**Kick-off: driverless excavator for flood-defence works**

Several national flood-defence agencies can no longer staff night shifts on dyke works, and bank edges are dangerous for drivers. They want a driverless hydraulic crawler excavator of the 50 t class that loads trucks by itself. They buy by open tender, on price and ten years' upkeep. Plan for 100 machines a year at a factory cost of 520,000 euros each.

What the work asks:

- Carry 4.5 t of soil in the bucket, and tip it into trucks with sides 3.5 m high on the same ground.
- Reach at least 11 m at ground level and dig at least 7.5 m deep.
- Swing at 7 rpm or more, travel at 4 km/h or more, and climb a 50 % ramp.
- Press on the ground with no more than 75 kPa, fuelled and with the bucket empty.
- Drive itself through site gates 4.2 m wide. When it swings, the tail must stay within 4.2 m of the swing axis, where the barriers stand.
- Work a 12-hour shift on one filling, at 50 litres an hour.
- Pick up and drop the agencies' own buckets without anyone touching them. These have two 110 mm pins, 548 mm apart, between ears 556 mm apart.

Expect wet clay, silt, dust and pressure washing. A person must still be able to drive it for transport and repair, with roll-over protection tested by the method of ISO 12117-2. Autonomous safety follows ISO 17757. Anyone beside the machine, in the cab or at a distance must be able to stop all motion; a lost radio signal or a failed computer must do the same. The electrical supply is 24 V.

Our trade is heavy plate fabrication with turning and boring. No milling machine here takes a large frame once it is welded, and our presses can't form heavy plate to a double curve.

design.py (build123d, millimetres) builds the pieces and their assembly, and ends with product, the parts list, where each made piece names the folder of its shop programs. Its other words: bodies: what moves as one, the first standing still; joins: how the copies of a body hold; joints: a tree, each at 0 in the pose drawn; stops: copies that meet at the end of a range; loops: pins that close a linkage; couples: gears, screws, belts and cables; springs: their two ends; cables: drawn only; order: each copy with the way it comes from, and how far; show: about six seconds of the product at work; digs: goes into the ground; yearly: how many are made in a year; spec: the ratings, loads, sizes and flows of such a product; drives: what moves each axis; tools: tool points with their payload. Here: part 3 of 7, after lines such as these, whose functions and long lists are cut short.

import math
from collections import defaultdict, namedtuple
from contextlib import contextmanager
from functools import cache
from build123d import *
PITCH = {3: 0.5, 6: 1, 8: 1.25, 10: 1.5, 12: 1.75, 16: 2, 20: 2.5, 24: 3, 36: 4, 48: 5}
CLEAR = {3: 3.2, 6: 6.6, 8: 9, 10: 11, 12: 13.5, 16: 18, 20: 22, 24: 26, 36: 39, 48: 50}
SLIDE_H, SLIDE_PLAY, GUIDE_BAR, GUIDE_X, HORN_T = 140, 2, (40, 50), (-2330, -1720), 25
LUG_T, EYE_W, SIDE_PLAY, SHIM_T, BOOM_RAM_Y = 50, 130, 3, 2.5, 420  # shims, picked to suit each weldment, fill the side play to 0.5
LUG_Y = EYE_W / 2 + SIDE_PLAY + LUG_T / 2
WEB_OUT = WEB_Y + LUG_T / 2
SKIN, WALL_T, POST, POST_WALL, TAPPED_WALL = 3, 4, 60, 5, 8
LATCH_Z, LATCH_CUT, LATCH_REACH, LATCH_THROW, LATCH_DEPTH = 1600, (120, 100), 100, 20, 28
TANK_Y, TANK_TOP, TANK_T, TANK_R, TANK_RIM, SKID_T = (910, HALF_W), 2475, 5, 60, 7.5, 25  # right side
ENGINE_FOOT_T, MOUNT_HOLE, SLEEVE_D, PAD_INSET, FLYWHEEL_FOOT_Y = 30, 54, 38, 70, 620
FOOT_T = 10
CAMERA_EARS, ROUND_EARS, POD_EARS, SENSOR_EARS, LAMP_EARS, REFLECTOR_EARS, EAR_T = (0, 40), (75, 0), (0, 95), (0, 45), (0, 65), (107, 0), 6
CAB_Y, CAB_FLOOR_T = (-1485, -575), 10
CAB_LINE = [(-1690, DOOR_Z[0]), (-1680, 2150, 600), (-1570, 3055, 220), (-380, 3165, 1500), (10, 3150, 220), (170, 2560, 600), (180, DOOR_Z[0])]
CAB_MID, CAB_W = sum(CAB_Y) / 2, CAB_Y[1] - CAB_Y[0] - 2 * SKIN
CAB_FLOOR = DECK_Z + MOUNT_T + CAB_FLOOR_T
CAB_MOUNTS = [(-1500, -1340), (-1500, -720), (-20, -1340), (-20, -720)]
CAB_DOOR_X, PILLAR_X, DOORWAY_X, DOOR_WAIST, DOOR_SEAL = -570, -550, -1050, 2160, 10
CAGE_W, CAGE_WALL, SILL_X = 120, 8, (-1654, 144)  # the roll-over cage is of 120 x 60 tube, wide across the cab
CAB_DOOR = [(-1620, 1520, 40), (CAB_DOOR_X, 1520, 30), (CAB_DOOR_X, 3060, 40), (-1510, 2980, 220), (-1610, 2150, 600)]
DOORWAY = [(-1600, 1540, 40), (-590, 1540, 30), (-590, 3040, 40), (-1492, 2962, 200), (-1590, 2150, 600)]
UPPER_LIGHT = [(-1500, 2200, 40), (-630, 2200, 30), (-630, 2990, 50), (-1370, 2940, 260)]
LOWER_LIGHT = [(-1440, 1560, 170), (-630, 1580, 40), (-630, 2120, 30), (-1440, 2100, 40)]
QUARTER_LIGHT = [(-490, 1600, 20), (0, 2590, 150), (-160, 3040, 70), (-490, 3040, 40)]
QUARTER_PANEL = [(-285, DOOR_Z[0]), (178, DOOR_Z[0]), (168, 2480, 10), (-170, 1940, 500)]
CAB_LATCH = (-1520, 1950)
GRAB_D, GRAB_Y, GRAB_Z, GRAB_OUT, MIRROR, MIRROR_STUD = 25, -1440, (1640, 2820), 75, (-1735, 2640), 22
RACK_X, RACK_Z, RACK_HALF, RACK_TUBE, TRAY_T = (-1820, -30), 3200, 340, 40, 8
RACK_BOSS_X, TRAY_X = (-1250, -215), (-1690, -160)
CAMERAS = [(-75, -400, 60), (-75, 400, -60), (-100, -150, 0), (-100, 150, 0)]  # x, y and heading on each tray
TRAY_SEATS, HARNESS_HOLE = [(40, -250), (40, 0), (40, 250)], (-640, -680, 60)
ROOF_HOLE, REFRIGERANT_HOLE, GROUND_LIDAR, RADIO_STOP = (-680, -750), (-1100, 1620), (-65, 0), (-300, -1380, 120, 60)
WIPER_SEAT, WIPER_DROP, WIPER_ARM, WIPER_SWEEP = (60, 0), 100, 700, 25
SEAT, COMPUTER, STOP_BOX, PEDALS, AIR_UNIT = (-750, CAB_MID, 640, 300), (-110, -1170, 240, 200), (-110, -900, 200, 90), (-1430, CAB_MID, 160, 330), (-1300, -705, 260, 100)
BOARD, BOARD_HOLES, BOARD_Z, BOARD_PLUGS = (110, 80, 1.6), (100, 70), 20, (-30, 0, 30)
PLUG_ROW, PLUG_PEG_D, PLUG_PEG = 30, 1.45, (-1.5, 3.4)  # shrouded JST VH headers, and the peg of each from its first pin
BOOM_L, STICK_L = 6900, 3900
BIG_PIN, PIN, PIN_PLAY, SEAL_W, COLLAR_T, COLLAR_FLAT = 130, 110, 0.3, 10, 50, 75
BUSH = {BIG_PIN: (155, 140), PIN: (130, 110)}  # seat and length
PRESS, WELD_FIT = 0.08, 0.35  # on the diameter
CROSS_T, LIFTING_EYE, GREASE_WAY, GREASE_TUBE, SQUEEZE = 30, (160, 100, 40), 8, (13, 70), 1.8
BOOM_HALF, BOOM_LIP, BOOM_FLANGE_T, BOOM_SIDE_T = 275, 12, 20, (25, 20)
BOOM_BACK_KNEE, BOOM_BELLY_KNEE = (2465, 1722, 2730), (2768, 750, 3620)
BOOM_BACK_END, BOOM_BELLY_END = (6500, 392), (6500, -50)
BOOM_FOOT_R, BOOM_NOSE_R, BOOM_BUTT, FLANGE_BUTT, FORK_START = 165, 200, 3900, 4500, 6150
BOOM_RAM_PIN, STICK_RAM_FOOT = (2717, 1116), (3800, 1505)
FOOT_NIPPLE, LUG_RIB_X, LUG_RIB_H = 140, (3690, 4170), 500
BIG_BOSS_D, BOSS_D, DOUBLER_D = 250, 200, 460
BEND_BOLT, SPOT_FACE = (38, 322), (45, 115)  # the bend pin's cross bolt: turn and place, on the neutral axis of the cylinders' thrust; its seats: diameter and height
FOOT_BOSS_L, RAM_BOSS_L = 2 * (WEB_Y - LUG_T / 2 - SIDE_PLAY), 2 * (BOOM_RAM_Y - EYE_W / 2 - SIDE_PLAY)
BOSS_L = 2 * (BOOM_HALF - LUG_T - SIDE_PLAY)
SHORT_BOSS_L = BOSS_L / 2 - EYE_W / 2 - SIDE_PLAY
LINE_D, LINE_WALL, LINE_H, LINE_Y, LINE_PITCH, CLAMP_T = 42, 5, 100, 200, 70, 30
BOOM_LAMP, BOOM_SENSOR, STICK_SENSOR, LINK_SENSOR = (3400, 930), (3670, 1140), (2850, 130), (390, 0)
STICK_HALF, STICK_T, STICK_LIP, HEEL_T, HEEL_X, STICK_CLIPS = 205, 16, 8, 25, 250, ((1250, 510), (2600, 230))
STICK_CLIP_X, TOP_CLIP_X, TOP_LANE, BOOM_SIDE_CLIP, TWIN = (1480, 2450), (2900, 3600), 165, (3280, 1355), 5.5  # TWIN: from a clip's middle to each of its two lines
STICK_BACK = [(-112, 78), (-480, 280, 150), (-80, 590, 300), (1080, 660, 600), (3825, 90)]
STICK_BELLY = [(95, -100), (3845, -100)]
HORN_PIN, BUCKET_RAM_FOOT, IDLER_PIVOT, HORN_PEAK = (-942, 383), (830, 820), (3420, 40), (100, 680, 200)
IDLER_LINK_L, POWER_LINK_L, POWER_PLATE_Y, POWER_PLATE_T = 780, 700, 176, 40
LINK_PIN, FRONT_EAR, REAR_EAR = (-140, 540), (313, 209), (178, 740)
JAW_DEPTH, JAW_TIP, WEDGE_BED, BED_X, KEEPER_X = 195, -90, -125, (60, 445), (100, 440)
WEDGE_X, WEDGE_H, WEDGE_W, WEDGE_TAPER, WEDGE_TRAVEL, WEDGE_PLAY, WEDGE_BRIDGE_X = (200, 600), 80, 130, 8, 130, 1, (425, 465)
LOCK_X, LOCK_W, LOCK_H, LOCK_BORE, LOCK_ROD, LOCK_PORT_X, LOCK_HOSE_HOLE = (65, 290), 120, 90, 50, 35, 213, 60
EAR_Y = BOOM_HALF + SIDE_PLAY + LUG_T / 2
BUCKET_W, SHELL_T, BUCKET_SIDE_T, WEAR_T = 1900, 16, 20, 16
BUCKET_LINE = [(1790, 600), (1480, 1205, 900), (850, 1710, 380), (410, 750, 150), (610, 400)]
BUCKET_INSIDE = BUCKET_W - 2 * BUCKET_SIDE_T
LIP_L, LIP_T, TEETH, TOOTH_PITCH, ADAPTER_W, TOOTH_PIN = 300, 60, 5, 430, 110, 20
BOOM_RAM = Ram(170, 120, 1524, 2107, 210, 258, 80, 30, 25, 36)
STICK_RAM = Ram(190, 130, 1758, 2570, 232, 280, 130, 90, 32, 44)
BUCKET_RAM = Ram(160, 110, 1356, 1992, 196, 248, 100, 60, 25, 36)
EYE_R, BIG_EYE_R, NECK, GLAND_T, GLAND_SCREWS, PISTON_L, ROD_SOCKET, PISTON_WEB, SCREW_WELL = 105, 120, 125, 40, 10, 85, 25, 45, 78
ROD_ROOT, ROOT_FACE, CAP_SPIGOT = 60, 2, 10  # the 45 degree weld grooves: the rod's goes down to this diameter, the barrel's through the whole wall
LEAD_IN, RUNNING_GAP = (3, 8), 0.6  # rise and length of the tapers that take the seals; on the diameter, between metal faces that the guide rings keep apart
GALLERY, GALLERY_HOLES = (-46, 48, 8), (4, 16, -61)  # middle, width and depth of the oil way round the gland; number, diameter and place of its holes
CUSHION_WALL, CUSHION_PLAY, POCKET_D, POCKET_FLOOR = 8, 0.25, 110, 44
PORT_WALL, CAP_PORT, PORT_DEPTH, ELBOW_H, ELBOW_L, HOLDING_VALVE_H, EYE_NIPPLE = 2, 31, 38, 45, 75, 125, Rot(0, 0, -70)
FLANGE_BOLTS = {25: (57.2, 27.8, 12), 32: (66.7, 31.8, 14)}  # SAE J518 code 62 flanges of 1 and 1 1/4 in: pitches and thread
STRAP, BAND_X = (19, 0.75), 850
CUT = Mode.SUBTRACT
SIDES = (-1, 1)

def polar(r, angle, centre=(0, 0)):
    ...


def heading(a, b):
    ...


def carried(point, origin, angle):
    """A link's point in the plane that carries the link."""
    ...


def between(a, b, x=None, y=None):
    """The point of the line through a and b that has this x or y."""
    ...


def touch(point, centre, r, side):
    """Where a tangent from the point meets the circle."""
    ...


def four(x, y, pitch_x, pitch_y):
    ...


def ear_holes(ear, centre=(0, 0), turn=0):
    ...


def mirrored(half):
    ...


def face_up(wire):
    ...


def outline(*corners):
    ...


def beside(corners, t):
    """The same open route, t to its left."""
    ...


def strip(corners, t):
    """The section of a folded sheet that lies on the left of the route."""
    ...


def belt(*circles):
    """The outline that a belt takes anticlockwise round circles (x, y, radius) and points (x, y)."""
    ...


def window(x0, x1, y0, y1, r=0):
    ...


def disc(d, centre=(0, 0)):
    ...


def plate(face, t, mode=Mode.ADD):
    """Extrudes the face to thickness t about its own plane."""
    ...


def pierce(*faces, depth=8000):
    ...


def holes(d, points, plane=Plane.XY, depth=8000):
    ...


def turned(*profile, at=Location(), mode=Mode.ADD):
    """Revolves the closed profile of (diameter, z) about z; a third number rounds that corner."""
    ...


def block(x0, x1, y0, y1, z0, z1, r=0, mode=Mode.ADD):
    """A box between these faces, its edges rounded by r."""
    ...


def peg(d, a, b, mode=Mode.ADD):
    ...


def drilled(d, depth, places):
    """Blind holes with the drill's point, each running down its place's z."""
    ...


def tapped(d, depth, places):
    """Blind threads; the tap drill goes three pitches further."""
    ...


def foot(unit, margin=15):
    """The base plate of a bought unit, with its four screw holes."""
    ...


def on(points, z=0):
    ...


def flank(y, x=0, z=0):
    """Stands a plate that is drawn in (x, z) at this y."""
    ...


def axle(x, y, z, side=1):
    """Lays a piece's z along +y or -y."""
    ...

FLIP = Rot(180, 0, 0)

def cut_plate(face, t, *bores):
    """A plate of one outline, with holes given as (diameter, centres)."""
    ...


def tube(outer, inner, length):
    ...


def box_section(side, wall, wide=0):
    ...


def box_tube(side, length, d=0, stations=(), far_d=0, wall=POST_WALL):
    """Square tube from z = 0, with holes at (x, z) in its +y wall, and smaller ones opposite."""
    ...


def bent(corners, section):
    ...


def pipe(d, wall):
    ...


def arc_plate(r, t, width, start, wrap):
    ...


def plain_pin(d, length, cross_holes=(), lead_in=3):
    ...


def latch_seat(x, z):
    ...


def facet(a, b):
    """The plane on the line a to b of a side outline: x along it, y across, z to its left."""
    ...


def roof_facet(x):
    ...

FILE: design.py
BROW, NAPE = between(*CAB_LINE[2:4], -1340), between(*CAB_LINE[4:6], y=2960)
PANE_HALF, PANE_T, PANE_LAP = CAB_W / 2 - 85, 6, 14
LOWER_SCREEN, UPPER_SCREEN, REAR_SCREEN = [(facet(a, b), window(x0, x1, -PANE_HALF, PANE_HALF, 40))
                                           for a, b, x0, x1 in ((*CAB_LINE[:2], 60, 585), (*CAB_LINE[1:3], 55, 710), (NAPE, CAB_LINE[5], 30, 310))]
RIGHT_LIGHT = [(-1590, 1900, 60), (-630, 1900, 40), *UPPER_LIGHT[2:3], (-1480, 2920, 200)]
HOOP = beside([between(*CAB_LINE[:2], y=CAB_FLOOR + 1.1), *CAB_LINE[1:-1], between(*CAB_LINE[-2:], y=CAB_FLOOR + 0.7)], -SKIN - POST / 2)
PILLAR_TOP, PILLAR_MITRE = between(*beside(HOOP, -POST / 2)[2:4], PILLAR_X)[1] - CAB_FLOOR, heading(*CAB_LINE[2:4])
GRAB_FEET = [between(*CAB_LINE[:2], y=GRAB_Z[0]), CAB_LINE[1], between(*CAB_LINE[1:3], y=GRAB_Z[1])]
GRAB_RAIL = [GRAB_FEET[0], *[(*corner, 45)[:3] for corner in beside(GRAB_FEET, GRAB_OUT)], GRAB_FEET[2]]
VISOR_T, VISOR_X, CAB_LAMPS = 6, -1680, [(75, -330), (75, 330)]
VISOR_UNITS = [*CAB_LAMPS, WIPER_SEAT]
LAMP_HOLE, LAMP_LEADS = 16, [(x, y - math.copysign(100, y)) for x, y in VISOR_UNITS]
WIPER_MOUNT = roof_facet(VISOR_X) * Pos(*WIPER_SEAT) * FLIP
WIPER_AXIS = Pos(0, 0, WIPER_DROP) * Rot(0, heading(*CAB_LINE[1:3]) - PILLAR_MITRE - 180, 0)  # z square to the windscreen, x down it
WIPER_LIFT = (UPPER_SCREEN[0].inverse() * WIPER_MOUNT * WIPER_AXIS).position.Z - PANE_T


def make_cab_floor():
    with BuildPart() as floor:
        plate(window(CAB_LINE[0][0] + 4, CAB_LINE[-1][0] - 4, CAB_Y[0] + SKIN, CAB_Y[1] - SKIN), CAB_FLOOR_T)
        holes(MOUNT_HOLE, CAB_MOUNTS)
        holes(10, [p for unit in (SEAT, COMPUTER, STOP_BOX, RADIO_STOP, PEDALS, AIR_UNIT) for p in four(*unit)])
        holes(HARNESS_HOLE[2], [HARNESS_HOLE[:2]])
    return floor.part


def make_cab_mount_pad():
    return cut_plate(window(-45, 45, -45, 45, 10), SKID_T, (20, [(0, 0)]))


def make_cab_hoop():
    return bent(HOOP, box_section(POST, CAGE_WALL, CAGE_W))


def make_cab_pillar():
    with BuildPart() as pillar:
        extrude(box_section(CAGE_W, CAGE_WALL, POST), amount=PILLAR_TOP + POST, dir=(0, 0, 1))
        split(bisect_by=Plane(Pos(0, 0, PILLAR_TOP) * Rot(0, -PILLAR_MITRE, 0)), keep=Keep.BOTTOM)
    return pillar.part


def make_cab_cross_tube():
    with BuildPart() as cross_tube:
        plate(box_section(POST, CAGE_WALL, CAGE_W), CAB_W - 2 * CAGE_W)
    return cross_tube.part


def cab_side(*openings):
    with BuildPart() as side:
        plate(outline(*CAB_LINE), SKIN)
        for opening in (*openings, outline(*QUARTER_LIGHT)):
            pierce(opening)
    return side.part


def make_cab_left_side():
    x, z = CAB_LATCH
    return cab_side(outline(*DOORWAY), window(x - LATCH_REACH - 2, x, z + 32, z + 58, 4))  # the notch passes the latch when the door is lifted off


def make_cab_right_side():
    return cab_side(outline(*RIGHT_LIGHT), disc(HARNESS_HOLE[2], REFRIGERANT_HOLE))


def make_cab_front():
    with BuildPart() as front:
        plate(strip([*CAB_LINE[:3], BROW], -SKIN), CAB_W)
        pierce(*[at * face for at, face in (LOWER_SCREEN, UPPER_SCREEN)], depth=10)
    return front.part


def make_cab_roof():
    with BuildPart() as roof:
        plate(strip([BROW, *CAB_LINE[3:5], NAPE], -SKIN), CAB_W)
        holes(HARNESS_HOLE[2], [(0, ROOF_HOLE[1] - CAB_MID)], Plane(roof_facet(ROOF_HOLE[0])), depth=10)
    return roof.part


def make_cab_back():
    with BuildPart() as wall:
        plate(strip([NAPE, *CAB_LINE[5:]], -SKIN), CAB_W)
        pierce(REAR_SCREEN[0] * REAR_SCREEN[1], depth=10)
    return wall.part


def make_cab_visor():
    with BuildPart() as visor:
        plate(Plane.XZ * strip([(-10, -75), (0, 0, 20), (390, 0)], VISOR_T), CAB_W)
        holes(6, [p for unit in VISOR_UNITS for p in ear_holes(LAMP_EARS, unit)])
        holes(LAMP_HOLE, LAMP_LEADS)
    return visor.part


def make_quarter_panel():
    return cut_plate(outline(*QUARTER_PANEL), SKIN)


def make_cab_door():
    with BuildPart() as door:
        plate(outline(*CAB_DOOR), SKIN)
        pierce(outline(*UPPER_LIGHT), outline(*LOWER_LIGHT))
        latch_seat(*CAB_LATCH)
    return door.part


def make_door_seal():
    doorway = outline(*DOORWAY).outer_wire()
    with BuildPart() as seal:
        plate(face_up(doorway), DOOR_SEAL)
        pierce(face_up(doorway.offset_2d(2 - DOOR_SEAL)))
    return seal.part


def make_wiper_motor():
    with BuildPart() as case:
        block(-40, 25, -55, 55, 0, WIPER_DROP + 20, 8)
        flange(LAMP_EARS)
        turned((0, 0), (12.1, 0), (12.1, 60), (0, 60), at=WIPER_AXIS, mode=CUT)
        turned((0, 0), (20, 0), (20, 6.2), (0, 6.2), at=WIPER_AXIS, mode=CUT)
    return case.part


def make_wiper_arm():
    with BuildPart() as arm:
        turned((0, 0.1), (19, 0.1), (19, 6.1), (12, 6.1), (12, 58), (0, 58))
        peg(8, (0, 0, 53), (0.65 * WIPER_ARM, 0, 16 - WIPER_LIFT))
        block(0.3 * WIPER_ARM, WIPER_ARM, -5, 5, 0.2 - WIPER_LIFT, 18 - WIPER_LIFT)
    return arm.part


def make_grab_rail():
    return bent(GRAB_RAIL, pipe(GRAB_D, WALL_T))


def make_mirror_tab():
    return cut_plate(window(-25, 50, -25, 25, 8), TRAY_T, (CLEAR[10], [(0, 0)]))


def pane(opening):
    return cut_plate(face_up(opening.outer_wire().offset_2d(PANE_LAP)), PANE_T)


def make_lower_windscreen():
    return pane(LOWER_SCREEN[1])


def make_upper_windscreen():
    return pane(UPPER_SCREEN[1])


def make_rear_pane():
    return pane(REAR_SCREEN[1])


def make_right_pane():
    return pane(outline(*RIGHT_LIGHT))


def make_quarter_pane():
    return pane(outline(*QUARTER_LIGHT))


def make_upper_door_pane():
    return pane(outline(*UPPER_LIGHT))


def make_lower_door_pane():
    return pane(outline(*LOWER_LIGHT))


CONSOLE_STOP = (0, -275, 560)


def make_seat():
    with BuildPart() as seat:
        foot(SEAT)
        block(-190, 190, -170, 170, 1, 380, 8)
        block(-280, 200, -225, 225, 360, 480, 40)
        block(160, 280, -225, 225, 420, 1050, 45)
        block(190, 280, -120, 120, 1020, 1240, 35)
        for s in SIDES:  # consoles with their joysticks
            block(-280, 150, s * 215, s * 325, 380, CONSOLE_STOP[2], 15)
            turned((0, 0), (70, 0), (24, 60), (24, 90), (42, 110), (42, 180), (0, 190), at=Pos(-220, s * 270, CONSOLE_STOP[2]))
        for x in (-40, 60):  # start key and manual/automatic key
            peg(30, (x, 275, CONSOLE_STOP[2]), (x, 275, CONSOLE_STOP[2] + 12))
            block(x - 11, x + 11, 273, 277, CONSOLE_STOP[2], CONSOLE_STOP[2] + 38)
        peg(20, (-260, -300, 440), (-380, -300, 520))  # lockout lever
        holes(22, [CONSOLE_STOP[:2]], Plane.XY.offset(CONSOLE_STOP[2]), depth=400)
    return seat.part


def make_travel_pedals():
    with BuildPart() as pedals:
        foot(PEDALS)
        for s in SIDES:
            block(-90, 90, s * 25, s * 130, 1, 70, 8)
            peg(16, (-60, s * 45, 60), (-20, s * 45, 680))
            peg(36, (-20, s * 45, 670), (-15, s * 45, 750))
    return pedals.part


def make_air_conditioner():
    with BuildPart() as unit:
        foot(AIR_UNIT)
        block(-110, 110, -50, 45, 1, 520, 8)
        peg(24, (-60, 0, 510), (-60, 0, 760))
        block(-85, -40, -150, 45, 740, 1000, 8)  # display
    return unit.part


# ======================================================================== Autonomy kit
def rack_boss(x):
    """A tapped pillar, cut to the roof's slope; its top lies at z = 0."""
    roof = Pos(-x, 0, -RACK_Z) * flank(0) * roof_facet(x)
    with BuildPart() as piece:
        peg(RACK_TUBE, (0, 0, 0), (0, 0, -300))
        split(bisect_by=Plane(roof), keep=Keep.TOP)
        tapped(12, 20, [Location()])
    return piece.part


def make_front_rack_boss():
    return rack_boss(RACK_BOSS_X[0])


def make_rear_rack_boss():
    return rack_boss(RACK_BOSS_X[1])


def make_rack_rail():
    return box_tube(RACK_TUBE, RACK_X[1] - RACK_X[0], 20, [(0, x - RACK_X[0]) for x in RACK_BOSS_X], CLEAR[12], wall=WALL_T)


def make_rack_rung():
    return box_tube(RACK_TUBE, 2 * RACK_HALF - RACK_TUBE, wall=WALL_T)


def make_sensor_tray():
    wells = [(TRAY_X[1] - RACK_BOSS_X[1], s * RACK_HALF) for s in SIDES]
    screws = [p for x, y, turn in CAMERAS for p in ear_holes(CAMERA_EARS, (x, y), turn)] + [p for seat in TRAY_SEATS for p in ear_holes(ROUND_EARS, seat)]
    return cut_plate(window(-130, 130, -450, 450, 40), TRAY_T, (6, screws + ear_holes(ROUND_EARS, GROUND_LIDAR, 90)), (36, wells))


def flange(ear):
    """The base of a sensor or lamp; two M6 screws hold and clock it."""
    extrude(belt(*[(*p, 9) for p in ear_holes(ear)]), amount=EAR_T)
    holes(CLEAR[6], ear_holes(ear))


def make_camera():
    with BuildPart() as camera:
        block(-30, 35, -30, 30, 0, 52, 6)
        peg(36, (0, 0, 27), (-48, 0, 27))
        flange(CAMERA_EARS)
    return camera.part


def make_lidar():
    with BuildPart() as lidar:
        turned((0, 0), (116, 0), (116, 28), (104, 28), (104, 78), (112, 78), (106, 92), (0, 92))
        flange(ROUND_EARS)
    return lidar.part


def make_ground_lidar():
    """Hangs under the front tray, ahead of the visor, and sees the ground from the tracks outward."""
    with BuildPart() as lidar:
        turned((0, 0), (88, 0), (88, 45), (76, 66), (44, 82), (0, 86))
        flange(ROUND_EARS)
    return lidar.part


def make_satellite_antenna():
    with BuildPart() as antenna:
        turned((0, 0), (60, 0), (130, 14), (130, 26), (90, 48), (0, 56))
        flange(ROUND_EARS)
    return antenna.part


def make_radio_antenna():
    with BuildPart() as antenna:
        turned((0, 0), (70, 0), (60, 40), (0, 46))
        flange(ROUND_EARS)
    return antenna.part


def make_beacon():
    with BuildPart() as beacon:
        turned((0, 0), (100, 0), (100, 20), (88, 20), (78, 70), (0, 76))
        flange(ROUND_EARS)
    return beacon.part


def make_rear_camera():
    with BuildPart() as camera:
        turned((0, 0), (110, 0), (110, 40), (170, 50), (160, 100), (90, 135), (0, 142))
        block(0, 170, -60, 60, 40, 100, 15)
        flange(POD_EARS)
    return camera.part


def make_inertial_sensor():
    with BuildPart() as sensor:
        block(-45, 45, -35, 35, 0, 32, 5)
        flange(SENSOR_EARS)
    return sensor.part


def make_work_lamp():
    with BuildPart() as lamp:
        block(-45, 45, -55, 55, 0, 65, 10)
        flange(LAMP_EARS)
    return lamp.part


def make_tail_reflector():
    with BuildPart() as reflector:
        block(-98, 98, -52, 52, 0, 22, 8)
        flange(REFLECTOR_EARS)
    return reflector.part


def make_stop_button_body():
    """For a 22 mm hole, to IEC 60947-5-1."""
    with BuildPart() as body:
        turned((0, -45), (19, -45), (19, -12), (22, -12), (22, 0), (40, 0), (40, 11), (12.2, 11), (12.2, 0), (16, 0), (16, -9), (0, -9))
    return body.part


def make_stop_button_head():
    with BuildPart() as head:
        turned((0, -4), (15.8, -4), (15.8, 0), (12, 0), (12, 18), (40, 18), (40, 28), (26, 35), (0, 36))
    return head.part


STOP_BOX_H, LID_SCREWS, GLAND_Z = 60, four(0, 0, 138, 108), 28
GLANDS = [axle(x, s * 60, GLAND_Z, s) for s in SIDES for x in BOARD_PLUGS]


def make_stop_box():
    with BuildPart() as box:
        foot(STOP_BOX)
        extrude(window(-75, 75, -60, 60, 6), amount=STOP_BOX_H)
        extrude(Pos(0, 0, FOOT_T) * window(-71, 71, -56, 56, 20), amount=STOP_BOX_H, mode=CUT)
        for x, y in four(0, 0, *BOARD_HOLES):
            peg(7, (x, y, FOOT_T), (x, y, BOARD_Z))
        holes(3, four(0, 0, *BOARD_HOLES), Plane.XY.offset(BOARD_Z), depth=18)
        holes(3, LID_SCREWS, Plane.XY.offset(STOP_BOX_H), depth=18)
        for at in GLANDS:
            peg(24, at.position, (at * Pos(0, 0, -CABLE_GLAND_TL)).position)
        holes(CABLE_GLAND_D, [(x, GLAND_Z) for x in BOARD_PLUGS], Plane.XZ)
    return box.part


def make_stop_box_lid():
    return cut_plate(window(-75, 75, -60, 60, 6), SKIN, (CLEAR[3], LID_SCREWS))


def make_stop_board():
    with BuildPart() as board:
        extrude(window(-BOARD[0] / 2, BOARD[0] / 2, -BOARD[1] / 2, BOARD[1] / 2), amount=BOARD[2])
        holes(CLEAR[3], four(0, 0, *BOARD_HOLES))
        holes(PLUG_PEG_D, [(x + PLUG_PEG[0], s * PLUG_ROW + PLUG_PEG[1]) for x in BOARD_PLUGS for s in SIDES])
    return board.part


def make_mirror():
    with BuildPart() as mirror_head:
        peg(24, (0, 0, 0), (0, 0, 40))
        block(-65, 45, -105, 105, 30, 190, 25)
        peg(10, (0, 0, 0), (0, 0, -MIRROR_STUD))
    return mirror_head.part


# ======================================================================== Pins, bushes and bosses
def pin_for(d, span):
    """A pin through a fork of this outer width; its +z end takes the collar's cross bolt."""
    return plain_pin(d - PIN_PLAY, span + COLLAR_T + 10, [span / 2 - 5])


def make_boom_foot_pin():
    return pin_for(BIG_PIN, 2 * WEB_OUT)


def make_boom_nose_pin():
    return pin_for(BIG_PIN, 2 * BOOM_HALF)


def make_eye_pin():
    return pin_for(PIN, 2 * LUG_Y + LUG_T)


def make_link_pin():
    return pin_for(PIN, 2 * BOOM_HALF)


def make_bucket_pin():
    return pin_for(PIN, 2 * EAR_Y + LUG_T)


BEND_COLLAR_Y, IDLER_COLLAR_Y = BOOM_RAM_Y + EYE_W / 2 + SIDE_PLAY + COLLAR_T / 2, BOOM_HALF + COLLAR_T / 2


def collared_pin(d, half, *cross_holes, **more):
    """A pin with a collar at each end."""
    return plain_pin(d - PIN_PLAY, 2 * half + COLLAR_T + 20, [-half, half, *cross_holes], **more)


def make_bend_pin():
    """Each overhung end takes 862 kN, 273 MPa in bending. A third cross bolt locks it in the boom's boss."""
    return collared_pin(BIG_PIN, BEND_COLLAR_Y, BEND_BOLT[1], lead_in=0.3)  # too long for the lathe, so its lead-in is ground


def make_idler_pin():
    return collared_pin(PIN, IDLER_COLLAR_Y)


def pin_collar(d):
    flat = COLLAR_FLAT + (d - PIN) / 2
    with BuildPart() as collar:
        Cylinder(flat + 13, COLLAR_T)
        Box(3 * flat, 2 * flat, COLLAR_T, mode=Mode.INTERSECT)
        Hole(d / 2)
        holes(CLEAR[20], [(0, 0)], Plane.XZ)
    return collar.part


def make_pin_collar():
    return pin_collar(PIN)


def make_big_pin_collar():
    return pin_collar(BIG_PIN)


def pivot_bush(d, length):
    """Pressed in with a stepped mandrel that stops on the boss. Ring grooves lead the grease to its hole and round the pin, however it is turned."""
    seat, ring = BUSH[d][0] + PRESS, (-length / 2, GREASE_WAY + 4, 2)
    with BuildPart() as bush:
        turned((d + 2, 0), (seat, 0), *groove(seat, ring, -1)[::-1], (seat, 2 - length), (seat - 2, -length), (d + 2, -length), (d, 1 - length), *groove(d, ring, 1), (d, -1))
        peg(GREASE_WAY, (0, 0, -length / 2), (-seat, 0, -length / 2), CUT)
    return bush.part


def make_bush():
    return pivot_bush(PIN, BUSH[PIN][1])


def make_big_bush():
    return pivot_bush(BIG_PIN, BUSH[BIG_PIN][1])


def make_rod_eye_bush():
    return pivot_bush(BIG_PIN, EYE_W - 2 * SEAL_W)


def make_shim_pack():
    return tube(PIN + 70, PIN + 0.5, SHIM_T)


def make_big_shim_pack():
    return tube(BIG_PIN + 70, BIG_PIN + 0.5, SHIM_T)


def make_dust_seal():
    return tube(BUSH[PIN][0], PIN - 2 * SQUEEZE, SEAL_W)


def make_big_dust_seal():
    return tube(BUSH[BIG_PIN][0], BIG_PIN - 2 * SQUEEZE, SEAL_W)


def make_long_grease_nipple():
    d, length = GREASE_TUBE
    with BuildPart() as nipple:
        turned((0, -10), (10, -10), (10, 0), (d, 0), (d, length), (0, length))
        add(Pos(0, 0, length) * make_grease_nipple())
    return nipple.part


def boss(outer, bore, length, greased=True):
    with BuildPart() as piece:
        Cylinder(outer / 2, length)
        Hole(bore / 2)
        chamfer(piece.edges().filter_by(GeomType.CIRCLE).group_by(SortBy.RADIUS)[0], 1)
        if greased:
            peg(10, (0, 0, 0), (-outer, 0, 0), CUT)
    return piece.part


def make_boom_foot_boss():
    return boss(BIG_BOSS_D, BUSH[BIG_PIN][0], FOOT_BOSS_L)


def make_boom_bend_boss():
    (d, high), z = SPOT_FACE, BEND_BOLT[1]
    with BuildPart() as piece:
        add(boss(BIG_BOSS_D, BIG_PIN, RAM_BOSS_L, greased=False))
        holes(CLEAR[20], [(0, z)], Plane.XZ)
        for s in SIDES:
            peg(d, (0, s * high, z), (0, s * BIG_BOSS_D, z), CUT)
    return piece.part


def make_stick_root_boss():
    return boss(BIG_BOSS_D, BUSH[BIG_PIN][0], BOSS_L)


def make_link_boss():
    return boss(BOSS_D, BUSH[PIN][0], BOSS_L)


def make_short_boss():
    return boss(BOSS_D, BUSH[PIN][0], SHORT_BOSS_L)


def make_lifting_eye():
    outer, inner, t = LIFTING_EYE
    return cut_plate(belt((0, outer / 2, outer / 2), *mirrored([(outer / 2 + 5, 0)])), t, (inner, [(0, outer / 2)]))


# ======================================================================== Cylinders
def eye_blank(r, d):
    return cut_plate(belt((0, 0, r), (NECK, -70), (NECK, 70)), EYE_W, (BUSH[d][0], [(0, 0)]))


def ram_eye(r, d):
    """On a cap, a 20 mm fillet runs all round its foot."""
    with BuildPart() as eye:
        add(eye_blank(r, d))
        chamfer(eye.edges().filter_by(GeomType.CIRCLE).group_by(SortBy.RADIUS)[0], 1)
        peg(10, (0, 0, 0), (EYE_NIPPLE * Pos(-2 * r, 0, 0)).position, CUT)
    return eye.part


def make_cylinder_eye():
    return ram_eye(EYE_R, PIN)


def make_boom_rod_eye():
    return ram_eye(BIG_EYE_R, BIG_PIN)


def barrel_relief(foot_at, lowest):
    """Notches a lug for the barrel, which swings down to this angle."""
    pierce(Pos(*foot_at) * Rot(0, 0, lowest) * window(NECK - 15, 700, -104, 200, 20))


def barrel_length(ram):
    """The piston's whole stroke lies in the one honed tube."""
    return CAP_SPIGOT + PISTON_L + ram.stroke


def head_length(ram):
    return GALLERY[1] / 2 - GALLERY[0] + ram.cushion


def head_bore(ram):
    """Wider than the barrel, so that the piston's seal passes the port untouched."""
    return ram.bore + 2 * LEAD_IN[0]


def rod_length(ram):
    return ram.closed - 2 * NECK - ram.cap - PISTON_L + ROD_SOCKET


def gland_screws(ram):
    """The port lies between two of them."""
    return [polar((head_bore(ram) + ram.head) / 4, k * 360 / GLAND_SCREWS) for k in range(GLAND_SCREWS)]


def port_hole(ram):
    return ram.port + 2 * PORT_WALL


def ram_cap(ram):
    """Its spigot centres the barrel and backs the weld; the port opens into the cushion's pocket."""
    root, seat, spigot = ram.bore + 2 * ROOT_FACE, ram.cap - CAP_SPIGOT, ram.bore - 0.2
    with BuildPart() as cap:
        turned((0, 0), (ram.tube - 2, 0), (ram.tube, 1), (ram.tube, seat - (ram.tube - root) / 2), (root, seat), (spigot, seat), (spigot, ram.cap - 1), (spigot - 2, ram.cap), (0, ram.cap))
        drilled(POCKET_D, ram.cap - POCKET_FLOOR, [Pos(0, 0, ram.cap)])
        drilled(port_hole(ram), ram.tube / 2, [axle(0, ram.tube / 2, CAP_PORT)])
    return cap.part


def ram_barrel(ram):
    return tube(ram.tube, ram.bore, barrel_length(ram))


def ram_head(ram):
    """The thick end of the barrel; the gland seats on z = 0."""
    end, root, mouth = -head_length(ram), ram.bore + 2 * ROOT_FACE, head_bore(ram)
    with BuildPart() as head:
        turned((ram.bore, end), (root, end), (ram.head, end + (ram.head - root) / 2), (ram.head, 0), (mouth + 3, 0), (mouth, -4),
               (mouth, end + ROOT_FACE + LEAD_IN[1]), (ram.bore, end + ROOT_FACE))
        tapped(20, 36, on(gland_screws(ram)))
        peg(port_hole(ram), (0, 0, -PORT_DEPTH), (0, ram.head, -PORT_DEPTH), CUT)
    return head.part


ROD_SEALS = [(32, 8, 6), (16, 14, 8), (-4, 14, 8)]  # middle, width and depth of the wiper's, rod seal's and buffer's grooves
GLAND_RING, PISTON_RING, BACKUP_T = (-12, 10, 4), (-9, 10, 4), 1.5  # the same for the O-rings round the gland and round the rod's end, each between two back-up rings
PISTON_SEAL = (-43, 20, 8)  # the same for the piston's seal, from its rod side
ROD_GUIDE, PISTON_GUIDES = (-32, 30, 1.25), [(-18, 20, 1.25), (-68, 20, 1.25)]  # and for the guide bands, which are cut from tape 1.5 thick


def groove(d, seal, way):
    """Profile points of a seal groove in diameter d, in rising z; way is 1 in a bore and -1 on a shaft."""
    z, width, depth = seal
    return [(d, z - width / 2), (d + 2 * way * depth, z - width / 2), (d + 2 * way * depth, z + width / 2), (d, z + width / 2)]


def gallery_holes():
    count, _, z = GALLERY_HOLES
    return [Pos(0, 0, z) * Rot(0, 0, k * 360 / count) * Rot(0, 90, 0) for k in range(count)]


def ram_gland(ram):
    """Oil leaves through the bore in its nose, which the piston's sleeve all but shuts near the end of the stroke."""
    fit, bore, nose, cushion, (rise, run) = head_bore(ram) - 0.1, ram.rod + RUNNING_GAP, -head_length(ram), ram.rod + 2 * CUSHION_WALL, LEAD_IN
    floor = GALLERY_HOLES[2] + GALLERY_HOLES[1] / 2 + 1
    seals = [p for seal in (*ROD_SEALS, ROD_GUIDE) for p in groove(bore, seal, 1)[::-1]]
    with BuildPart() as gland:
        turned((cushion + 2, nose), (ram.bore - 2, nose), (fit, nose + run + rise), *groove(fit, GALLERY, -1), *groove(fit, GLAND_RING, -1), (fit, 0), (ram.head, 0),
               (ram.head, GLAND_T - 2), (ram.head - 4, GLAND_T), (bore, GLAND_T), *seals, (bore, floor), (cushion, floor), (cushion, nose + 1))
        holes(CLEAR[20], gland_screws(ram))
        for at in gallery_holes():
            peg(GALLERY_HOLES[1], at.position, (at * Pos(0, 0, fit)).position, CUT)
    return gland.part


def ram_piston(ram):
    """The rod side lies at z = 0. A tapered sleeve and a tapered spear cushion the two ends of the stroke. Only a land meets the cap, so that oil gets behind the rim."""
    fit, web, socket = ram.bore - RUNNING_GAP, -ROD_SOCKET - PISTON_WEB, ram.rod + 0.1
    sleeve, spear, reach = ram.rod + 2 * CUSHION_WALL - CUSHION_PLAY, POCKET_D - CUSHION_PLAY, ram.cap - POCKET_FLOOR - 2
    rings = [p for ring in (PISTON_GUIDES[1], PISTON_SEAL, PISTON_GUIDES[0]) for p in groove(fit, ring, -1)]
    with BuildPart() as piston:
        turned((SCREW_WELL, -PISTON_L - reach), (spear - 3, -PISTON_L - reach), (spear, -PISTON_L - reach / 2), (spear, -PISTON_L), (POCKET_D + 36, -PISTON_L), (POCKET_D + 36, 2 - PISTON_L),
               (fit - 2, 2 - PISTON_L), (fit, 3 - PISTON_L), *rings, (fit, -1), (fit - 2, 0), (sleeve, 0), (sleeve, ram.cushion / 2), (sleeve - 3, ram.cushion),
               (socket + 2, ram.cushion), (socket, ram.cushion - 1), *groove(socket, PISTON_RING, 1)[::-1], (socket, -ROD_SOCKET), (CLEAR[48], -ROD_SOCKET), (CLEAR[48], web), (SCREW_WELL, web))
    return piston.part


def ram_rod(ram):
    """The seals go on over the taper at z = 0; the weld to the eye fills the groove at the other end."""
    length, (rise, run) = rod_length(ram), LEAD_IN
    with BuildPart() as rod:
        turned((0, 0), (ram.rod - 2 * rise, 0), (ram.rod, run), (ram.rod, length - (ram.rod - ROD_ROOT) / 2), (ROD_ROOT, length), (0, length))
        tapped(48, 80, [FLIP])
    return rod.part


def ram_rod_seal(ram, seal):
    """A U-cup whose lips point to -z, and stand a fifth of the groove's depth proud of it."""
    outer, lip, half = ram.rod + RUNNING_GAP + 2 * seal[2], ram.rod - 2 * seal[2] / 5, seal[1] / 2 - 0.5
    with BuildPart() as cup:
        turned((lip, -half), (lip + 5, -half), ((outer + ram.rod) / 2, 0), (outer - 5, -half), (outer, -half), (outer, half), (ram.rod, half), (ram.rod, 0))
    return cup.part

def ram_piston_seal(ram):
    inner, crown, half = ram.bore - RUNNING_GAP - 2 * PISTON_SEAL[2], ram.bore + 2 * SQUEEZE, PISTON_SEAL[1] / 2 - 0.5
    with BuildPart() as seal:
        turned((inner, -half), (ram.bore - 8, -half), (crown, -2), (crown, 2), (ram.bore - 8, half), (inner, half))
    return seal.part


def rod_guide(ram):
    return tube(ram.rod + RUNNING_GAP + 2 * ROD_GUIDE[2], ram.rod + 0.1, ROD_GUIDE[1] - 0.4)


def piston_guide(ram):
    _, width, depth = PISTON_GUIDES[0]
    return tube(ram.bore - 0.1, ram.bore - RUNNING_GAP - 2 * depth, width - 0.4)


def gland_backup(ram):
    return tube(head_bore(ram) - 0.1, head_bore(ram) - 2 * GLAND_RING[2], BACKUP_T)


def piston_backup(ram):
    return tube(ram.rod + 2 * PISTON_RING[2], ram.rod + 0.1, BACKUP_T)


def o_ring(d):
    """5 mm cord on this mean diameter."""
    with BuildPart() as ring:
        Torus(d / 2, 2.5)
    return ring.part


def hose_offset(ram):
    return (ram.tube + ram.hose) / 2 + 1


def hose_band(ram):
    """A strap round the barrel and the rod end's hose, which lies on its +y side."""
    def loop(t):
        return belt((0, 0, ram.tube / 2 + t), (0, hose_offset(ram), ram.hose / 2 + t))

    with BuildPart() as band:
        plate(loop(STRAP[1]), STRAP[0])
        pierce(loop(0))
    return band.part


def make_boom_cylinder_cap():
    return ram_cap(BOOM_RAM)


def make_boom_cylinder_barrel():
    return ram_barrel(BOOM_RAM)


def make_boom_cylinder_head():
    return ram_head(BOOM_RAM)


def make_boom_gland():
    return ram_gland(BOOM_RAM)


def make_boom_piston():
    return ram_piston(BOOM_RAM)


def make_boom_rod():
    return ram_rod(BOOM_RAM)


def make_boom_wiper():
    return ram_rod_seal(BOOM_RAM, ROD_SEALS[0])


def make_boom_rod_seal():
    return ram_rod_seal(BOOM_RAM, ROD_SEALS[1])


def make_boom_piston_seal():
    return ram_piston_seal(BOOM_RAM)


def make_boom_gland_ring():
    return o_ring(head_bore(BOOM_RAM) - 3.1)


def make_boom_piston_ring():
    return o_ring(BOOM_RAM.rod + 3.2)


def make_boom_rod_guide():
    return rod_guide(BOOM_RAM)


def make_boom_piston_guide():
    return piston_guide(BOOM_RAM)


def make_boom_gland_backup():
    return gland_backup(BOOM_RAM)


def make_boom_piston_backup():
    return piston_backup(BOOM_RAM)


def make_boom_hose_band():
    return hose_band(BOOM_RAM)


def make_stick_cylinder_cap():
    return ram_cap(STICK_RAM)


def make_stick_cylinder_barrel():
    return ram_barrel(STICK_RAM)


def make_stick_cylinder_head():
    return ram_head(STICK_RAM)


def make_stick_gland():
    return ram_gland(STICK_RAM)


def make_stick_piston():
    return ram_piston(STICK_RAM)


def make_stick_rod():
    return ram_rod(STICK_RAM)


def make_stick_wiper():
    return ram_rod_seal(STICK_RAM, ROD_SEALS[0])


def make_stick_rod_seal():
    return ram_rod_seal(STICK_RAM, ROD_SEALS[1])


def make_stick_piston_seal():
    return ram_piston_seal(STICK_RAM)


def make_stick_gland_ring():
    return o_ring(head_bore(STICK_RAM) - 3.1)


def make_stick_piston_ring():
    return o_ring(STICK_RAM.rod + 3.2)


def make_stick_rod_guide():
    return rod_guide(STICK_RAM)


def make_stick_piston_guide():
    return piston_guide(STICK_RAM)


def make_stick_gland_backup():
    return gland_backup(STICK_RAM)


def make_stick_piston_backup():
    return piston_backup(STICK_RAM)


def make_stick_hose_band():
    return hose_band(STICK_RAM)


def make_bucket_cylinder_cap():
    return ram_cap(BUCKET_RAM)


def make_bucket_cylinder_barrel():
    return ram_barrel(BUCKET_RAM)


def make_bucket_cylinder_head():
    return ram_head(BUCKET_RAM)


def make_bucket_gland():
    return ram_gland(BUCKET_RAM)


def make_bucket_piston():
    return ram_piston(BUCKET_RAM)


def make_bucket_rod():
    return ram_rod(BUCKET_RAM)


def make_bucket_wiper():
    return ram_rod_seal(BUCKET_RAM, ROD_SEALS[0])


def make_bucket_rod_seal():
    return ram_rod_seal(BUCKET_RAM, ROD_SEALS[1])


def make_bucket_piston_seal():
    return ram_piston_seal(BUCKET_RAM)


def make_bucket_gland_ring():
    return o_ring(head_bore(BUCKET_RAM) - 3.1)


def make_bucket_piston_ring():
    return o_ring(BUCKET_RAM.rod + 3.2)


def make_bucket_rod_guide():
    return rod_guide(BUCKET_RAM)


def make_bucket_piston_guide():
    return piston_guide(BUCKET_RAM)


def make_bucket_gland_backup():
    return gland_backup(BUCKET_RAM)


def make_bucket_piston_backup():
    return piston_backup(BUCKET_RAM)


def make_bucket_hose_band():
    return hose_band(BUCKET_RAM)


def port_elbow(ram, valve=False):
    """Welded in down its z; the hose's split flange is bolted on toward +y. A holding valve's cartridge stands on top."""
    (wide, high, screw_d), half = FLANGE_BOLTS[ram.port], ram.port / 2 + 13
    with BuildPart() as fitting:
        turned((0, -12), (port_hole(ram) - 0.2, -12), (port_hole(ram) - 0.2, 0), (ram.port + 17, 0), (ram.port + 17, 20), (0, 20))
        block(-half, half, -half, half, 14, ELBOW_H + half, 5)
        block(-wide / 2 - 13, wide / 2 + 13, 20, 56, ELBOW_H - 31, ELBOW_H + 31, 6)
        for x, z in four(0, ELBOW_H, wide, high):
            peg(1.5 * screw_d, (x, 50, z), (x, 56 + screw_d, z))
        peg(ram.hose + 4, (0, 0, ELBOW_H), (0, ELBOW_L, ELBOW_H))
        if valve:
            turned((0, ELBOW_H), (44, ELBOW_H), (44, HOLDING_VALVE_H - 30), (34, HOLDING_VALVE_H - 30), (34, HOLDING_VALVE_H), (0, HOLDING_VALVE_H))
        peg(ram.port - 1, (0, 0, ELBOW_H + ram.port / 2 + 1), (0, 0, -12), CUT)
        peg(ram.port, (0, 0, ELBOW_H), (0, ELBOW_L, ELBOW_H), CUT)
    return fitting.part


def make_port_elbow():
    return port_elbow(BOOM_RAM)


def make_big_port_elbow():
    return port_elbow(STICK_RAM)


def make_boom_holding_valve():
    return port_elbow(BOOM_RAM, valve=True)


def make_stick_holding_valve():
    return port_elbow(STICK_RAM, valve=True)


# ======================================================================== Boom
BOOM_BACK = [touch(BOOM_BACK_KNEE, (0, 0), BOOM_FOOT_R, 1), BOOM_BACK_KNEE, BOOM_BACK_END]
BOOM_BELLY = [touch(BOOM_BELLY_KNEE, (0, 0), BOOM_FOOT_R, -1), BOOM_BELLY_KNEE, BOOM_BELLY_END]
BOOM_TOP = beside(BOOM_BACK, BOOM_FLANGE_T)
BOOM_LINES = beside(BOOM_TOP, LINE_H)
FLANGE_W = 2 * (BOOM_HALF + BOOM_LIP)


def back(x):
    return between(*BOOM_BACK[1:], x)


def belly(x):
    return between(*BOOM_BELLY[1:], x)


BAFFLES = [(between(*BOOM_BELLY[:2], 1600), between(*BOOM_BACK[:2], 1310)), (belly(4600), back(4760)), (belly(6290), back(6410))]


def make_boom_rear_side():
    with BuildPart() as side:
        plate(outline(*BOOM_BELLY[:2], belly(BOOM_BUTT), back(BOOM_BUTT), *BOOM_BACK[1::-1]), BOOM_SIDE_T[0])
        Cylinder(BOOM_FOOT_R, BOOM_SIDE_T[0])
        holes(BIG_BOSS_D + WELD_FIT, [(0, 0)])
        holes(BIG_BOSS_D + 1, [BOOM_RAM_PIN])
        holes(6, ear_holes(LAMP_EARS, BOOM_LAMP) + ear_holes(SENSOR_EARS, BOOM_SENSOR))
    return side.part


def make_boom_front_side():
    return cut_plate(outline(belly(BOOM_BUTT), belly(FORK_START), back(FORK_START), back(BOOM_BUTT)), BOOM_SIDE_T[1])


def make_boom_fork():
    nose = (BOOM_L, 0)
    with BuildPart() as fork:
        plate(outline(belly(FORK_START), BOOM_BELLY_END, touch(BOOM_BELLY_END, nose, BOOM_NOSE_R, 1), touch(BOOM_BACK_END, nose, BOOM_NOSE_R, -1), BOOM_BACK_END, back(FORK_START)), LUG_T)
        plate(disc(2 * BOOM_NOSE_R, nose), LUG_T)
        holes(BIG_PIN, [nose])
    return fork.part


def make_boom_rear_top():
    return cut_plate(strip([*BOOM_BACK[:2], back(FLANGE_BUTT)], BOOM_FLANGE_T), FLANGE_W)


def make_boom_front_top():
    return cut_plate(strip([back(FLANGE_BUTT), BOOM_BACK_END], BOOM_FLANGE_T), FLANGE_W)


def make_boom_rear_bottom():
    return cut_plate(strip([*BOOM_BELLY[:2], belly(FLANGE_BUTT)], -BOOM_FLANGE_T), FLANGE_W)


def make_boom_front_bottom():
    return cut_plate(strip([belly(FLANGE_BUTT), BOOM_BELLY_END], -BOOM_FLANGE_T), FLANGE_W)


def make_boom_foot_cap():
    start, end = heading((0, 0), BOOM_BACK[0]), heading((0, 0), BOOM_BELLY[0]) + 360
    with BuildPart() as cap:
        arc_plate(BOOM_FOOT_R, BOOM_FLANGE_T, FLANGE_W, start, end - start)
        peg(GREASE_TUBE[0] + 2, (0, 0, 0), (*polar(2 * BOOM_FOOT_R, FOOT_NIPPLE), 0), CUT)
    return cap.part


def baffle(k, side_t):
    half = BOOM_HALF - side_t
    return cut_plate(window(3, math.dist(*BAFFLES[k]) - 3, -half, half, 20), BOOM_FLANGE_T)


def make_boom_rear_baffle():
    return baffle(0, BOOM_SIDE_T[0])


def make_boom_front_baffle():
    return baffle(1, BOOM_SIDE_T[1])


def make_boom_nose_plate():
    return baffle(2, LUG_T)


def lug_rib(side_t):
    """Leads the stick cylinder's thrust from under its lugs into the sides."""
    half = BOOM_HALF - side_t
    return cut_plate(window(0, LUG_RIB_H, -half, half, 20), BOOM_FLANGE_T)


def make_rear_lug_rib():
    return lug_rib(BOOM_SIDE_T[0])


def make_front_lug_rib():
    return lug_rib(BOOM_SIDE_T[1])


def make_cable_clip():
    half = TWIN + 7
    with BuildPart() as clip:
        plate(Plane.YZ * strip(mirrored([(half, 15.5, 6.5), (half, 0)]), -1.5), 40)
        block(-20, 20, -half - 25, 1 - half, 0, 1.5)
    return clip.part


def make_boom_doubler():
    return cut_plate(disc(DOUBLER_D), BOOM_LIP, (BIG_BOSS_D + WELD_FIT, [(0, 0)]))


def make_boom_lug():
    with BuildPart() as lug:
        plate(belt((*STICK_RAM_FOOT, 115), between(*BOOM_TOP[1:], 3620), between(*BOOM_TOP[1:], 4220)), LUG_T)
        barrel_relief(STICK_RAM_FOOT, heading(*BOOM_TOP[1:]))
        holes(PIN, [STICK_RAM_FOOT])
    return lug.part


def clamp_half(low, high, screw):
    with BuildPart() as half:
        plate(window(-LINE_PITCH, LINE_PITCH, low, high), CLAMP_T)
        holes(LINE_D, mirrored([(LINE_PITCH / 2, 0)]))
        if screw in PITCH:
            tapped(screw, 25, [axle(0, high, 0)])
        else:
            holes(screw, [(0, 0)], Plane.XZ)
    return half.part


def make_line_saddle():
    return clamp_half(-LINE_H, -1, 10)


def make_line_cap():
    return clamp_half(1, 32, CLEAR[10])


def rear_line(turn):
    """A steel line from the boom's foot that follows the bend for so many degrees."""
    start, knee, end = BOOM_LINES
    lead, whole = (knee[2] * math.tan(math.radians(a / 2)) for a in (turn, heading(start, knee) - heading(knee, end)))
    corner = polar(lead - whole, heading(start, knee), knee)
    return [between(start, knee, 250), (*corner, knee[2]), polar(lead + 80, heading(start, knee) - turn, corner)]


REAR_LINE, FRONT_LINE = rear_line(28), [between(*BOOM_LINES[1:], x) for x in (4150, 6350)]


def make_rear_line():
    return bent(REAR_LINE, pipe(LINE_D, LINE_WALL))


def make_hose_union():
    """Grips the end of a steel line, which stops at z = 0; the hose leaves toward +z."""
    with BuildPart() as union:
        turned((LINE_D, -40), (52, -40), (52, 30), (46, 30), (46, 0), (LINE_D, 0))
        with BuildSketch(Plane.XY.offset(-34)):
            RegularPolygon(27.5, 6, major_radius=False)
            Circle(LINE_D / 2, mode=CUT)
        extrude(amount=28)
    return union.part


def make_front_line():
    return tube(LINE_D, LINE_D - 2 * LINE_WALL, math.dist(*FRONT_LINE))


# ======================================================================== Stick and linkage
def make_stick_side():
    with BuildPart() as side:
        plate(outline(*beside(STICK_BELLY, -STICK_LIP), *beside(STICK_BACK, STICK_LIP)[::-1]), STICK_T)
        for d, centre in ((BIG_BOSS_D, (0, 0)), (BOSS_D, (STICK_L, 0)), (BOSS_D, IDLER_PIVOT)):
            plate(disc(d + 50, centre), STICK_T)
            holes(d + WELD_FIT, [centre])
        holes(6, ear_holes(SENSOR_EARS, STICK_SENSOR))
    return side.part


STICK_INSIDE = 2 * (STICK_HALF - STICK_T)


def make_stick_heel():
    """The thick end of the top plate, which takes the horns' moment in shear."""
    return cut_plate(strip([*STICK_BACK[:3], between(*STICK_BACK[2:4], HEEL_X)], -HEEL_T), STICK_INSIDE)


def make_stick_top():
    return cut_plate(strip([between(*STICK_BACK[2:4], HEEL_X), *STICK_BACK[3:]], -STICK_T), STICK_INSIDE)


def make_stick_bottom():
    with BuildPart() as bottom:
        plate(strip(STICK_BELLY, STICK_T), STICK_INSIDE)
        holes(40, [(IDLER_PIVOT[0], 0)], Plane.XZ)  # for the grease gun
    return bottom.part


def make_stick_baffle():
    top = between(*STICK_BACK[2:4], BUCKET_RAM_FOOT[0])[1]
    return cut_plate(window(STICK_BELLY[0][1] + STICK_T, top - STICK_T - 1, -STICK_INSIDE / 2, STICK_INSIDE / 2, 20), STICK_T)


def make_stick_horn():
    with BuildPart() as horn:
        plate(belt((*HORN_PIN, 135), between(*STICK_BACK[:2], -200), (1020, 500), (*BUCKET_RAM_FOOT, 105), HORN_PEAK), LUG_T)
        pierce(outline(*STICK_BACK))
        barrel_relief(BUCKET_RAM_FOOT, -9)
        holes(PIN, [HORN_PIN, BUCKET_RAM_FOOT])
    return horn.part


def make_idler_link():
    with BuildPart() as link:
        plate(window(0, IDLER_LINK_L, -65, 65), LUG_T)
        for x in (0, IDLER_LINK_L):
            plate(disc(BOSS_D + 10, (x, 0)), LUG_T)
            holes(PIN, [(x, 0)])
        holes(6, ear_holes(SENSOR_EARS, LINK_SENSOR))
    return link.part


def make_power_link_plate():
    pins = [(0, 0), (POWER_LINK_L, 0)]
    return cut_plate(belt(*[(*p, BOSS_D / 2 + 25) for p in pins]), POWER_PLATE_T, (BOSS_D + WELD_FIT, pins))


def make_power_link_web():
    half = POWER_PLATE_Y - POWER_PLATE_T / 2
    return cut_plate(window(-170, 170, -half, half), CROSS_T)


JAWS, PIN_SPAN, COUPLER_HALF = Pos(*FRONT_EAR) * Rot(0, 0, heading(FRONT_EAR, REAR_EAR)), math.dist(FRONT_EAR, REAR_EAR), BOOM_HALF - LUG_T
COUPLER_WEB, LOCK_BOLTS = facet((88, 372), (20, 640)), four(sum(LOCK_X) / 2, 0, 160, 80)


def make_coupler_cheek():
    """Its hook takes the bucket's front pin; the rear pin swings up into the seat, and the wedge closes under it."""
    belly_ = [(*tuple((JAWS * Pos(x, r - JAW_DEPTH)).position)[:2], r) for x, r in ((JAW_TIP + 65, 70), (PIN_SPAN - 130, 50))]
    with BuildPart() as cheek:
        plate(belt((0, 0, 130), *belly_, (*REAR_EAR, 125), (60, 880, 110), (*LINK_PIN, 130)), LUG_T)
        holes(PIN, [(0, 0), LINK_PIN])
        pierce(JAWS * belt((0, 0, PIN / 2), (-300, 0, PIN / 2 + 10)))
        pierce(JAWS * window(-400, JAW_TIP, -2 * JAW_DEPTH, 0))
        pierce(JAWS * belt((PIN_SPAN, 0, PIN / 2), (PIN_SPAN - 28, -260, PIN / 2 + 30)))
    return cheek.part


def make_wedge_bed():
    return cut_plate(window(*BED_X, -COUPLER_HALF, COUPLER_HALF), LUG_T, (CLEAR[20], LOCK_BOLTS))


def make_wedge_keeper():
    return cut_plate(window(*KEEPER_X, -GUIDE_BAR[1] / 2, GUIDE_BAR[1] / 2), GUIDE_BAR[0])


def make_coupler_wedge():
    """Its taper takes up wear, and is too flat for the pin to push it back."""
    seat = polar((PIN - PIN_PLAY) / 2, -90 - WEDGE_TAPER, (PIN_SPAN, 0))
    taper, (tail, nose), top = (seat, polar(1, -WEDGE_TAPER, seat)), WEDGE_X, WEDGE_BED + WEDGE_H
    return cut_plate(outline((tail, WEDGE_BED), (nose, WEDGE_BED, 15), (*between(*taper, nose), 15), between(*taper, y=top), (tail, top)), WEDGE_W)


def make_wedge_bridge():
    half = COUPLER_HALF - WEDGE_PLAY - WEDGE_W
    return cut_plate(window(5, WEDGE_H, -half, half), WEDGE_BRIDGE_X[1] - WEDGE_BRIDGE_X[0], (CLEAR[20], [(LOCK_H / 2, 0)]))


LOCK_FLOOR = LOCK_X[0] + 25


def make_lock_cylinder():
    with BuildPart() as case:
        block(*LOCK_X, -LOCK_W / 2, LOCK_W / 2, 0, LOCK_H, 4)
        peg(LOCK_ROD + 0.1, (LOCK_FLOOR, 0, LOCK_H / 2), (LOCK_X[1], 0, LOCK_H / 2), CUT)
        holes(20, LOCK_BOLTS, depth=70)
    return case.part


def make_lock_rod():
    end = WEDGE_BRIDGE_X[0]
    with BuildPart() as rod:
        peg(LOCK_ROD, (LOCK_FLOOR + WEDGE_TRAVEL, 0, LOCK_H / 2), (end, 0, LOCK_H / 2))
        peg(20, (end, 0, LOCK_H / 2), (end - 35, 0, LOCK_H / 2), CUT)
    return rod.part


def coupler_plate(length, *bores):
    return cut_plate(window(-length / 2, length / 2, -COUPLER_HALF, COUPLER_HALF), CROSS_T, *bores)


def make_coupler_web():
    return coupler_plate(500, (LOCK_HOSE_HOLE, [(0, 0)]))


def make_coupler_tail():
    return coupler_plate(180)


# ======================================================================== Bucket
BUCKET_INNER = beside(BUCKET_LINE, SHELL_T)
LIP_WAY = heading(BUCKET_LINE[1], BUCKET_LINE[0])
BEAM = [between(*BUCKET_INNER[2:4], 640), (*between(*BUCKET_INNER[2:4], 580), 70), (*between(*BUCKET_INNER[3:], 560), 70), BUCKET_INNER[-1]]


def on_lip(x, y):
    """x toward the teeth from the shell's end, y out of the bucket."""
    return carried((x, y), BUCKET_LINE[0], LIP_WAY)


BUCKET_MOUTH = [(650, 390), (1200, 480, 1200), on_lip(LIP_L, -110)]


def make_bucket_shell():
    return cut_plate(strip(BUCKET_LINE, SHELL_T), BUCKET_INSIDE)
